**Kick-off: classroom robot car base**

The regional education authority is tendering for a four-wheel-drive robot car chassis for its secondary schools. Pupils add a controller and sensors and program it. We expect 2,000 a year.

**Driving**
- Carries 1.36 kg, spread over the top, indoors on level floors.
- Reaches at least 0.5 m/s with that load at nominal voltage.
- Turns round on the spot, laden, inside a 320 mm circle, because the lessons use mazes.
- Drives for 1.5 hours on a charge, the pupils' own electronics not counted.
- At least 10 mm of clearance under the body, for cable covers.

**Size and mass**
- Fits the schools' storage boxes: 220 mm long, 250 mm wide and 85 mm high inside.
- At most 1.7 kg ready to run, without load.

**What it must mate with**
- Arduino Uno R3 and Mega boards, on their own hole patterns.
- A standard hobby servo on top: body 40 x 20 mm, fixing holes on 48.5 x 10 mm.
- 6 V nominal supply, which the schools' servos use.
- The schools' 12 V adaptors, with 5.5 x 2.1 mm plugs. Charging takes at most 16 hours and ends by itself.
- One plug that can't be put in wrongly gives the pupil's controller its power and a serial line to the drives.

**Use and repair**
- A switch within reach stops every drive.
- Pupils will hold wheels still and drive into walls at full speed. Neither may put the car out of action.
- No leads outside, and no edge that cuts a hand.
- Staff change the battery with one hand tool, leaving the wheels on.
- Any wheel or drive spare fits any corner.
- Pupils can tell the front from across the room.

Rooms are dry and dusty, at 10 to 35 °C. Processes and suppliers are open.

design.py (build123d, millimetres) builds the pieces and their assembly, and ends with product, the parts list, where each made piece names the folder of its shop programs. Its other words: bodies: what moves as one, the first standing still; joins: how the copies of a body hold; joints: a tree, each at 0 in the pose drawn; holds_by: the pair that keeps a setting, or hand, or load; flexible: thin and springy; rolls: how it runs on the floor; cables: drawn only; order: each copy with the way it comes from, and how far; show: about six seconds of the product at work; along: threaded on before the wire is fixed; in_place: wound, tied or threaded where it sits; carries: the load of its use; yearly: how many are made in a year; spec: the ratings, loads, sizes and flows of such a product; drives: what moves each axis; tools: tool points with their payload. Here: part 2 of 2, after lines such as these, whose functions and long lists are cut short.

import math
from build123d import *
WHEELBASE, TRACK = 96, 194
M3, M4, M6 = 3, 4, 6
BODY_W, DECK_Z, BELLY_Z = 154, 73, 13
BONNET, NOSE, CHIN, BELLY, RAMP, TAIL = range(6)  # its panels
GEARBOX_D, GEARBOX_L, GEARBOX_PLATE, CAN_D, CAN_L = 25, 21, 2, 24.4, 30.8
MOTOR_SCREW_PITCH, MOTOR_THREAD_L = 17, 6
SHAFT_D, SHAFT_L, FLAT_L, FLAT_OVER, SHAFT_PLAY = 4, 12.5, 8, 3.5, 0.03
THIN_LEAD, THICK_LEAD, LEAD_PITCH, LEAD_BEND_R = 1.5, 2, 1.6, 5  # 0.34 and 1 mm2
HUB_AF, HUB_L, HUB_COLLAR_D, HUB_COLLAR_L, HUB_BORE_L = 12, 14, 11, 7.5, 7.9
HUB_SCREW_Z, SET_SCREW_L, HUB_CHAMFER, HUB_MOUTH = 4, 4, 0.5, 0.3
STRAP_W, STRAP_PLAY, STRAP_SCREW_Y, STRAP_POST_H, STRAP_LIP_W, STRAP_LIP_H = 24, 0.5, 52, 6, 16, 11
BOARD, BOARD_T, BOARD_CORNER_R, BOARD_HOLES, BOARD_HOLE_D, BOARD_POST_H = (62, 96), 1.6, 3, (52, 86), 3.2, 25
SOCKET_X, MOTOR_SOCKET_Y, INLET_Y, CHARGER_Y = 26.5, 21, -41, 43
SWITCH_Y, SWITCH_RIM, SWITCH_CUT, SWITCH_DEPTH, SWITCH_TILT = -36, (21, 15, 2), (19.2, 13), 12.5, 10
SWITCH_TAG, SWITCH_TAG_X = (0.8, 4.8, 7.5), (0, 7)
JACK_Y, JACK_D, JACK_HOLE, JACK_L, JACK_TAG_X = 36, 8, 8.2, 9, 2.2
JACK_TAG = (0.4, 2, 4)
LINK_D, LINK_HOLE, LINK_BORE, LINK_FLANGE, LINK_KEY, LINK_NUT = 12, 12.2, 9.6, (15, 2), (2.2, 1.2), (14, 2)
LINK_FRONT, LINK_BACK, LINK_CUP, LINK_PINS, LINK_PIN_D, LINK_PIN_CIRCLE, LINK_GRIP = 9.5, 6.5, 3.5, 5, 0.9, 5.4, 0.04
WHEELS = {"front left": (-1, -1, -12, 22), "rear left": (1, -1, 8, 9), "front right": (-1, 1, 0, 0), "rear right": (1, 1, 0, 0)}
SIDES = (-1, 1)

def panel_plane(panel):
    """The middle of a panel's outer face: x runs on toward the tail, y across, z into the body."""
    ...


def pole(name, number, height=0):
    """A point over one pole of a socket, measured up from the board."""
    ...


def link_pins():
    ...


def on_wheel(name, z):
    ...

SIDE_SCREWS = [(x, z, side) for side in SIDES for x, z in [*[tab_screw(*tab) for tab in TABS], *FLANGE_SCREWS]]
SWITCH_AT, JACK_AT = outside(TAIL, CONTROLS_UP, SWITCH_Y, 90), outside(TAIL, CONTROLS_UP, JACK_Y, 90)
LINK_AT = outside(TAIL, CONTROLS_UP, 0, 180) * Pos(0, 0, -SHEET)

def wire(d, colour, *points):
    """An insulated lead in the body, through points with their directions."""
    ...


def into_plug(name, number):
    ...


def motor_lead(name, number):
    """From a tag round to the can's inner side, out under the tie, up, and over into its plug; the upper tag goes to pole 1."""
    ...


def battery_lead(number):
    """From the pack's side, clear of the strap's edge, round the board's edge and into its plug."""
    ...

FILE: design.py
def tail_lead(d, colour, tag, name, number, y):
    """From a tag behind the tail, forward over the rear motors in a lane at y, and down into its plug."""
    plug, r = into_plug(name, number), 4.5 * d
    top, x = plug[0].Z + r, plug[0].X + r
    return wire(d, colour, (tag.position, TAIL_IN), (((WHEELBASE - GEARBOX_D) / 2, y, top), (-1, 0, 0)), ((x, y, top), (-1, 0, 0)), plug)


def switch_lead(tag_x, number):
    tag = SWITCH_AT * Pos(tag_x, 0, -SWITCH_DEPTH - SWITCH_TAG[2])
    return tail_lead(THICK_LEAD, "black", tag, "switch", number, INLET_Y + tag_x / 2)


def charge_lead(side, number):
    tag = JACK_AT * Pos(side * JACK_TAG_X, 0, -JACK_L - JACK_TAG[2])
    return tail_lead(THIN_LEAD, "red" if number == 1 else "black", tag, "charge", number, CHARGER_Y + tag.position.Y - JACK_Y)


def link_lead(number, colour):
    """From the socket's pin of this number, counted round the circle from the key, to the same pole of the plug."""
    cup = LINK_AT * link_pins().locations[number - 1] * Pos(0, 0, -LINK_BACK - LINK_CUP)
    return tail_lead(THIN_LEAD, colour, cup, "link", number, pole("link", number).Y)


def copies(name, count):
    return [f"{name}-{n + 1}" for n in range(count)]


def put(names, way=None, travel=20):
    step = {"put": [names] if isinstance(names, str) else names}
    return step if way is None else {**step, "from": list(way), "travel": travel}


def thread(d, pitch, start, end, male=False):
    return {"male": male, "d": d, "pitch": pitch, "from": list(start), "to": list(end)}


def made(folder, material, finish, **more):
    return {"folder": folder, "material": material, "finish": finish, **more}


def connector(name, grams):
    return {"bought": name, "material": "PA6", "finish": "white plastic", "grams": grams}


NUMBERED = [(n + 1, name, (0, WHEELS[name][1], 0)) for n, name in enumerate(WHEELS)]  # number, name, outward
GEARMOTOR = "gear motor 25 mm, brushed, spur gearbox 34:1, 6 V, 160 rpm, 0.09 N m, stall 0.35 N m at 2 A"
SWITCH = "rectangular rocker switch 21 x 15, cut-out 19.2 x 13, 1-pole, 10 A"
JACK = "DC barrel socket, panel 5.5 x 2.1, M8, 12 V 2 A"
LINK = "GX12-5 keyed panel socket, 5 pins with solder cups, 3 A"
SOCKET_COPIES = copies("Motor socket", 4) + ["Battery socket-1", "Switch socket-1", "Charge socket-1", "Link socket-1"]
PLUG_COPIES = [name.replace("socket", "plug") for name in SOCKET_COPIES]
POSTS = copies("Strap standoff", 2) + copies("Board standoff", 4)
NOSE_IN, TAIL_IN = panel_plane(NOSE).z_dir, panel_plane(TAIL).z_dir
Z_UP = (0, 0, 1)

product = {
    "name": "Four-wheel-drive skid-steer robot car chassis",
    "yearly": 2000,  # estimated
    "pieces": {
        "Upper shell": made("upper_shell", "stainless steel 304", "brushed stainless steel"),
        "Lower shell": made("lower_shell", "stainless steel 304", "brushed stainless steel"),
        "Nose fitting": made("nose_fitting", "aluminium 6061-T6", "#e8951c anodised aluminium"),
        "Hub": made("hub", "brass C360", "brass", threads=[thread(M4, 0.7, (0, 0, HUB_L), (0, 0, HUB_BORE_L)), thread(M3, 0.5, (HUB_COLLAR_D / 2, 0, HUB_SCREW_Z), (SHAFT_D / 2, 0, HUB_SCREW_Z))]),
        "Rim": made("rim", "ABS", "#2b2b2e plastic"),
        "Centre cap": made("centre_cap", "rubber NR", "black rubber"),
        "Tyre": made("tyre", "rubber NR", "black rubber"),
        "Tyre insert": made("tyre_insert", "foam", "grey foam"),
        "Battery strap": made("battery_strap", "stainless steel 304", "stainless steel"),
        "Battery pad": made("battery_pad", "foam", "black foam"),
        "Driver board": made("driver_board", "FR4", "#1f6b35 plastic"),
        "Gearmotor": {"bought": GEARMOTOR, "material": "steel", "finish": "zinc steel", "grams": 82,
                      "threads": [thread(M3, 0.5, (0, s * MOTOR_SCREW_PITCH / 2, 0), (0, s * MOTOR_SCREW_PITCH / 2, -MOTOR_THREAD_L)) for s in SIDES]},
        "Gearmotor shaft": {"bought": GEARMOTOR, "material": "stainless steel 420", "finish": "steel", "grams": 4},
        "Suppression capacitor": {"bought": "ceramic disc capacitor 100 nF 50 V, tinned copper leads", "material": "copper", "finish": "#c8873c plastic", "grams": 0.2},  # the material is its leads'
        "Lead tie": {"bought": "cable tie 2.5 x 160, nylon, 80 N", "material": "PA6", "finish": "black plastic", "grams": 0.3, "flexible": True},
        "Battery pack": {"bought": "NiMH battery pack, 5 x AA in a sleeve with insulated ends, 6 V 2 Ah, with 4 A resettable fuse and leads", "material": "steel", "finish": "#2f7d3a plastic", "grams": 140},  # the material is its cans'
        "Main switch": {"bought": SWITCH, "material": "PA6", "finish": "black plastic", "grams": 3},
        "Main switch rocker": {"bought": SWITCH, "material": "PA6", "finish": "black plastic", "grams": 1},
        "Charge jack": {"bought": JACK, "material": "PA6-GF30", "finish": "black plastic", "grams": 2, "threads": [thread(JACK_D, 0.75, (0, 0, 0), (0, 0, -JACK_L), male=True)]},
        "Charge jack nut": {"bought": "thin panel nut M8x0.75, hexagon 10, 2 thick, brass, thread lock", "material": "brass", "finish": "nickel", "grams": 0.6, "threads": [thread(JACK_D, 0.75, (0, 0, 0), (0, 0, 2))]},
        "Link connector": {"bought": LINK, "material": "zinc alloy, nickel plated", "finish": "nickel", "grams": 5.2, "threads": [thread(LINK_D, 1, (0, 0, 0), (0, 0, LINK_FRONT), male=True)]},
        "Link connector insert": {"bought": LINK, "material": "phenolic", "finish": "black plastic", "grams": 1},
        "Link connector nut": {"bought": "thin panel nut M12x1, hexagon 14, 2 thick, brass, thread lock", "material": "brass", "finish": "nickel", "grams": 1, "threads": [thread(LINK_D, 1, (0, 0, 0), (0, 0, LINK_NUT[1]))]},
        "Motor socket": connector("JST B2B-XH-A board connector, 2 pins, 3 A", 0.3),
        "Motor plug": connector("JST XHP-2 plug with crimp contacts, 3 A", 0.2),
        "Battery socket": connector("JST B2P-VH board connector, 2 pins, 10 A", 0.7),
        "Battery plug": connector("JST VHR-2N plug with crimp contacts, 10 A", 0.9),
        "Switch socket": connector("JST B3P-VH board connector, 3 pins, 10 A", 1),
        "Switch plug": connector("JST VHR-3N plug with crimp contacts, 10 A", 1.2),
        "Charge socket": connector("JST B3B-XH-A board connector, 3 pins, 3 A", 0.4),
        "Charge plug": connector("JST XHP-3 plug with crimp contacts, 3 A", 0.3),
        "Link socket": connector("JST B5B-XH-A board connector, 5 pins, 3 A", 0.6),
        "Link plug": connector("JST XHP-5 plug with crimp contacts, 3 A", 0.5),
        "Converter": {"bought": "step-up/down converter module 17 x 12, 3 to 12 V in, 5 V 1 A out, with 4-pin header", "material": "FR4", "finish": "#24458a plastic", "grams": 1.5},
        # Hardened, since they must be harder than the stainless sheet that they clinch into
        "Clinch nut": {"bought": "CLINCH M3", "material": "stainless steel 420", "finish": "stainless steel"},
        "Strap standoff": {"bought": f"STANDOFF M3x{STRAP_POST_H}", "material": "stainless steel 420", "finish": "stainless steel"},
        "Board standoff": {"bought": f"STANDOFF M3x{BOARD_POST_H}", "material": "stainless steel 420", "finish": "stainless steel"},
        **{name: {"bought": "ISO7380 M3x6, nylon patch", "finish": "stainless steel"} for name in ("Side screw", "Board screw", "Strap screw")},
        "Wheel screw": {"bought": "ISO7380 M4x6, nylon patch", "finish": "stainless steel"},
        "Motor screw": {"bought": "ISO4762 M3x6, thread lock", "finish": "stainless steel"},
        "Set screw": {"bought": f"ISO4026 M3x{SET_SCREW_L}, thread lock"},
        "Fitting screw": {"bought": "ISO4762 M6x12", "finish": "stainless steel"},
        "Fitting lock nut": {"bought": "ISO7040 M6"},
    },
    "bodies": {
        "body": ["Lower shell-1", "Upper shell-1"],
        **{f"{name} wheel": [f"{piece}-{n}" for piece in ("Gearmotor shaft", "Hub", "Set screw", "Rim", "Tyre insert", "Tyre", "Wheel screw", "Centre cap")] for n, name, _ in NUMBERED},
        "rocker": ["Main switch rocker-1"],
    },
    "joins": [
        *[[name, "Lower shell-1", "press"] for name in copies("Clinch nut", len(SIDE_SCREWS)) + POSTS],  # clinched: the sheet flows into an undercut
        *[[f"Tyre-{n}", f"Rim-{n}", "glue"] for n, _, _ in NUMBERED],
        *[[f"Centre cap-{n}", f"Rim-{n}", "press"] for n, _, _ in NUMBERED],  # the rubber ring is squeezed by a sixth of its wall
        *[[f"Suppression capacitor-{n}", f"Gearmotor-{n}", "solder"] for n, _, _ in NUMBERED],
        *[[f"Lead tie-{n}", f"Gearmotor-{n}", "tie"] for n, _, _ in NUMBERED],
        *[[name, "Driver board-1", "solder"] for name in [*SOCKET_COPIES, "Converter-1"]],
        *[[plug, socket, "press"] for plug, socket in zip(PLUG_COPIES, SOCKET_COPIES)],  # held by their sprung contacts and a detent or latch
        ["Battery pad-1", "Battery strap-1", "glue"],  # self-adhesive
        ["Main switch-1", "Lower shell-1", "snap"],
        ["Link connector insert-1", "Link connector-1", "press"],  # it is sold so; its retaining ring is not drawn
    ],
    "joints": [
        *[{"name": f"{name} wheel", "type": "hinge", "on": "body", "moves": f"{name} wheel", "at": on_wheel(name, 0).position, "axis": [0, -1, 0]} for name in WHEELS],
        {"name": "main switch", "type": "hinge", "on": "body", "moves": "rocker", "at": (SWITCH_AT * Pos(0, 0, SWITCH_RIM[2] / 2)).position, "axis": Plane(SWITCH_AT).y_dir,
         "range": [0, 2 * SWITCH_TILT], "holds_by": ["Main switch rocker-1", "Main switch-1"]},  # by the switch's own over-centre spring
    ],
    "drives": [{"joint": f"{name} wheel", "by": [f"Gearmotor-{n}", f"Gearmotor shaft-{n}"], "rated": 0.09, "peak": 0.35, "speed": 960, "brake": False} for n, name, _ in NUMBERED],
    "rolls": {"along": [-1, 0, 0], "wheels": [[f"{name} wheel", f"Tyre-{n}"] for n, name, _ in NUMBERED]},
    "tools": [{"on": "Upper shell-1", "at": [0, 0, DECK_Z], "payload_kg": 1.36}],
    "carries": [{"on": ["Upper shell-1"], "newtons": 13.3}],
    # Rails and leads
    #   Battery, 6 V 2 Ah NiMH with its own 4 A resettable fuse: 1 mm2 leads to J1 (VH, keyed, 10 A), fuse F1 8 A, out by J2 (VH) to the
    #   main switch and back. Q17 blocks a pack that is wired backwards.
    #   Motor rail, 6 V: 0.8 A running free, 2.7 A spinning laden on the spot, 6.2 A with all four stalled and the battery sagging.
    #   It lies behind the main switch, which is the stop and cuts every drive.
    #   Logic, 3.3 V 20 mA: regulator U10 on the motor rail, for the controller U9, whose program is not part of this design.
    #   U9 is programmed (UPDI) at pads on the board, with the upper shell off.
    #   Motors: front left U1, U2, F2 and J3; rear left U3, U4, F3 and J4; front right U5, U6, F4 and J5; rear right U7, U8, F5 and J6. Each
    #   has two gate drivers with dead time, four MOSFETs, a shunt that the controller reads, an XH plug (3 A) and two 0.34 mm2 leads.
    #   Its resettable fuse holds 0.75 A (the motor is rated 0.67) and trips by 1.5 A (a stall takes 1.7). The bridge brakes by shorting the winding.
    #   Link, the tail's GX12 socket, five 0.34 mm2 leads to J8 (XH, keyed), pin for pin: 1 the motor rail for the user's servos, through the
    #   resettable fuse F6 (1.1 A) and diode D3 (3 A); 2 ground; 3 the user's 5 V, from the converter U12 on the motor rail
    #   through the switch U13, which limits it to 0.5 A and lets no current back from a USB lead; 4 and 5 serial from and to U9, brought to 5 V by
    #   the level shifter U14.
    #   Charging, from a 12 V adaptor: the tail's jack, two 0.34 mm2 leads to J7, resettable fuse F7 (0.3 A), the current source Q18 (0.19 A),
    #   diode D6, F1, battery. The timer U11 ends it after 14 hours (2.7 Ah), and an adaptor of over 14.5 V or the wrong polarity gives no current.
    #   R32 empties the timer's supply when the adaptor is pulled, so that each charge starts from zero.
    #   The chassis has no brakes and no encoders; there is room for an encoder behind each motor.
    #   The leads are soldered to the tags of motors, switch, jack and link, and sleeved there; the sleeves are not drawn
    "cables": [
        *[motor_lead(name, number) for name in WHEELS for number in (1, 2)],
        *[battery_lead(number) for number in (1, 2)],
        *[switch_lead(x, number) for x, number in zip(SWITCH_TAG_X, (3, 1))],
        *[charge_lead(side, number) for side, number in zip(SIDES, (1, 3))],
        *[link_lead(number, colour) for number, colour in enumerate(("red", "black", "blue", "yellow", "white"), 1)],
    ],
    "order": [
        put("Lower shell-1"),
        put(POSTS, (0, 0, -1), 30),
        *[{"put": [f"Clinch nut-{n + 1}"], "path": [[0, -8 * side, 0], [math.copysign(15, -x), 0, 0], [0, 0, 60]]} for n, (x, _, side) in enumerate(SIDE_SCREWS)],
        put(copies("Nose fitting", 2), -NOSE_IN),
        put(copies("Fitting screw", 2), -NOSE_IN),
        put(copies("Fitting lock nut", 2), NOSE_IN),
        put(["Main switch-1", "Main switch rocker-1"], -TAIL_IN, 30),
        put("Charge jack-1", -TAIL_IN),
        put("Charge jack nut-1", TAIL_IN),
        put(["Link connector-1", "Link connector insert-1"], TAIL_IN),
        put("Link connector nut-1", -TAIL_IN),
        *[step for n, _, out in NUMBERED for step in (
            {"group": f"motor {n}", "steps": [
                put([f"Gearmotor-{n}", f"Gearmotor shaft-{n}"]),
                put(f"Suppression capacitor-{n}", -Vector(out), 10),
                {"put": [f"Lead tie-{n}"], "in_place": "tied"}]},
            {"put": [f"@motor {n}"], "path": [list(Vector(out) * -(SHAFT_L + 2)), [0, 0, 60]]},
            put([f"Motor screw-{2 * n - 1}", f"Motor screw-{2 * n}"], out))],
        put("Battery pack-1", Z_UP, 70),
        {"group": "strap", "steps": [put("Battery strap-1"), put("Battery pad-1", (0, 0, -1))]},
        put("@strap", Z_UP, 60),
        put(copies("Strap screw", 2), Z_UP),
        {"group": "board", "steps": [put("Driver board-1"), put([*SOCKET_COPIES, "Converter-1"], Z_UP)]},
        put("@board", Z_UP, 50),
        put(copies("Board screw", 4), Z_UP),
        put(PLUG_COPIES, Z_UP),  # all wiring is done in the open lower shell
        *[step for n, name, out in NUMBERED for step in (
            put(f"Hub-{n}", out),
            put(f"Set screw-{n}", Plane(on_wheel(name, 0)).x_dir, 10),
            {"group": f"wheel {n}", "steps": [put(f"Tyre-{n}"), put(f"Tyre insert-{n}", out, 30), put(f"Rim-{n}", out, 30)]},
            put(f"@wheel {n}", out, 30),
            put(f"Wheel screw-{n}", out, 25),
            put(f"Centre cap-{n}", out))],
        put("Upper shell-1", Z_UP, 70),
        *[put([f"Side screw-{n}" for n, screw in enumerate(SIDE_SCREWS, 1) if screw[2] == side], (0, side, 0)) for side in SIDES],
    ],
    "show": [
        {"move": {"main switch": 2 * SWITCH_TILT}, "seconds": 0.5},
        {"move": {"roll": 400}, "seconds": 2},
        {"move": {"roll": -150}, "seconds": 2.2},
        {"move": {"roll": 0}, "seconds": 1},
        {"move": {"main switch": 0}, "seconds": 0.3},
    ],
    "spec": {
        "size": [193, 220, 72],
        "grams": 1350,
        "volts": 6,
        "watts": 7,  # estimated: four motors at 0.3 A on a level floor
        "run_hours": 1.5,  # estimated
    },
}
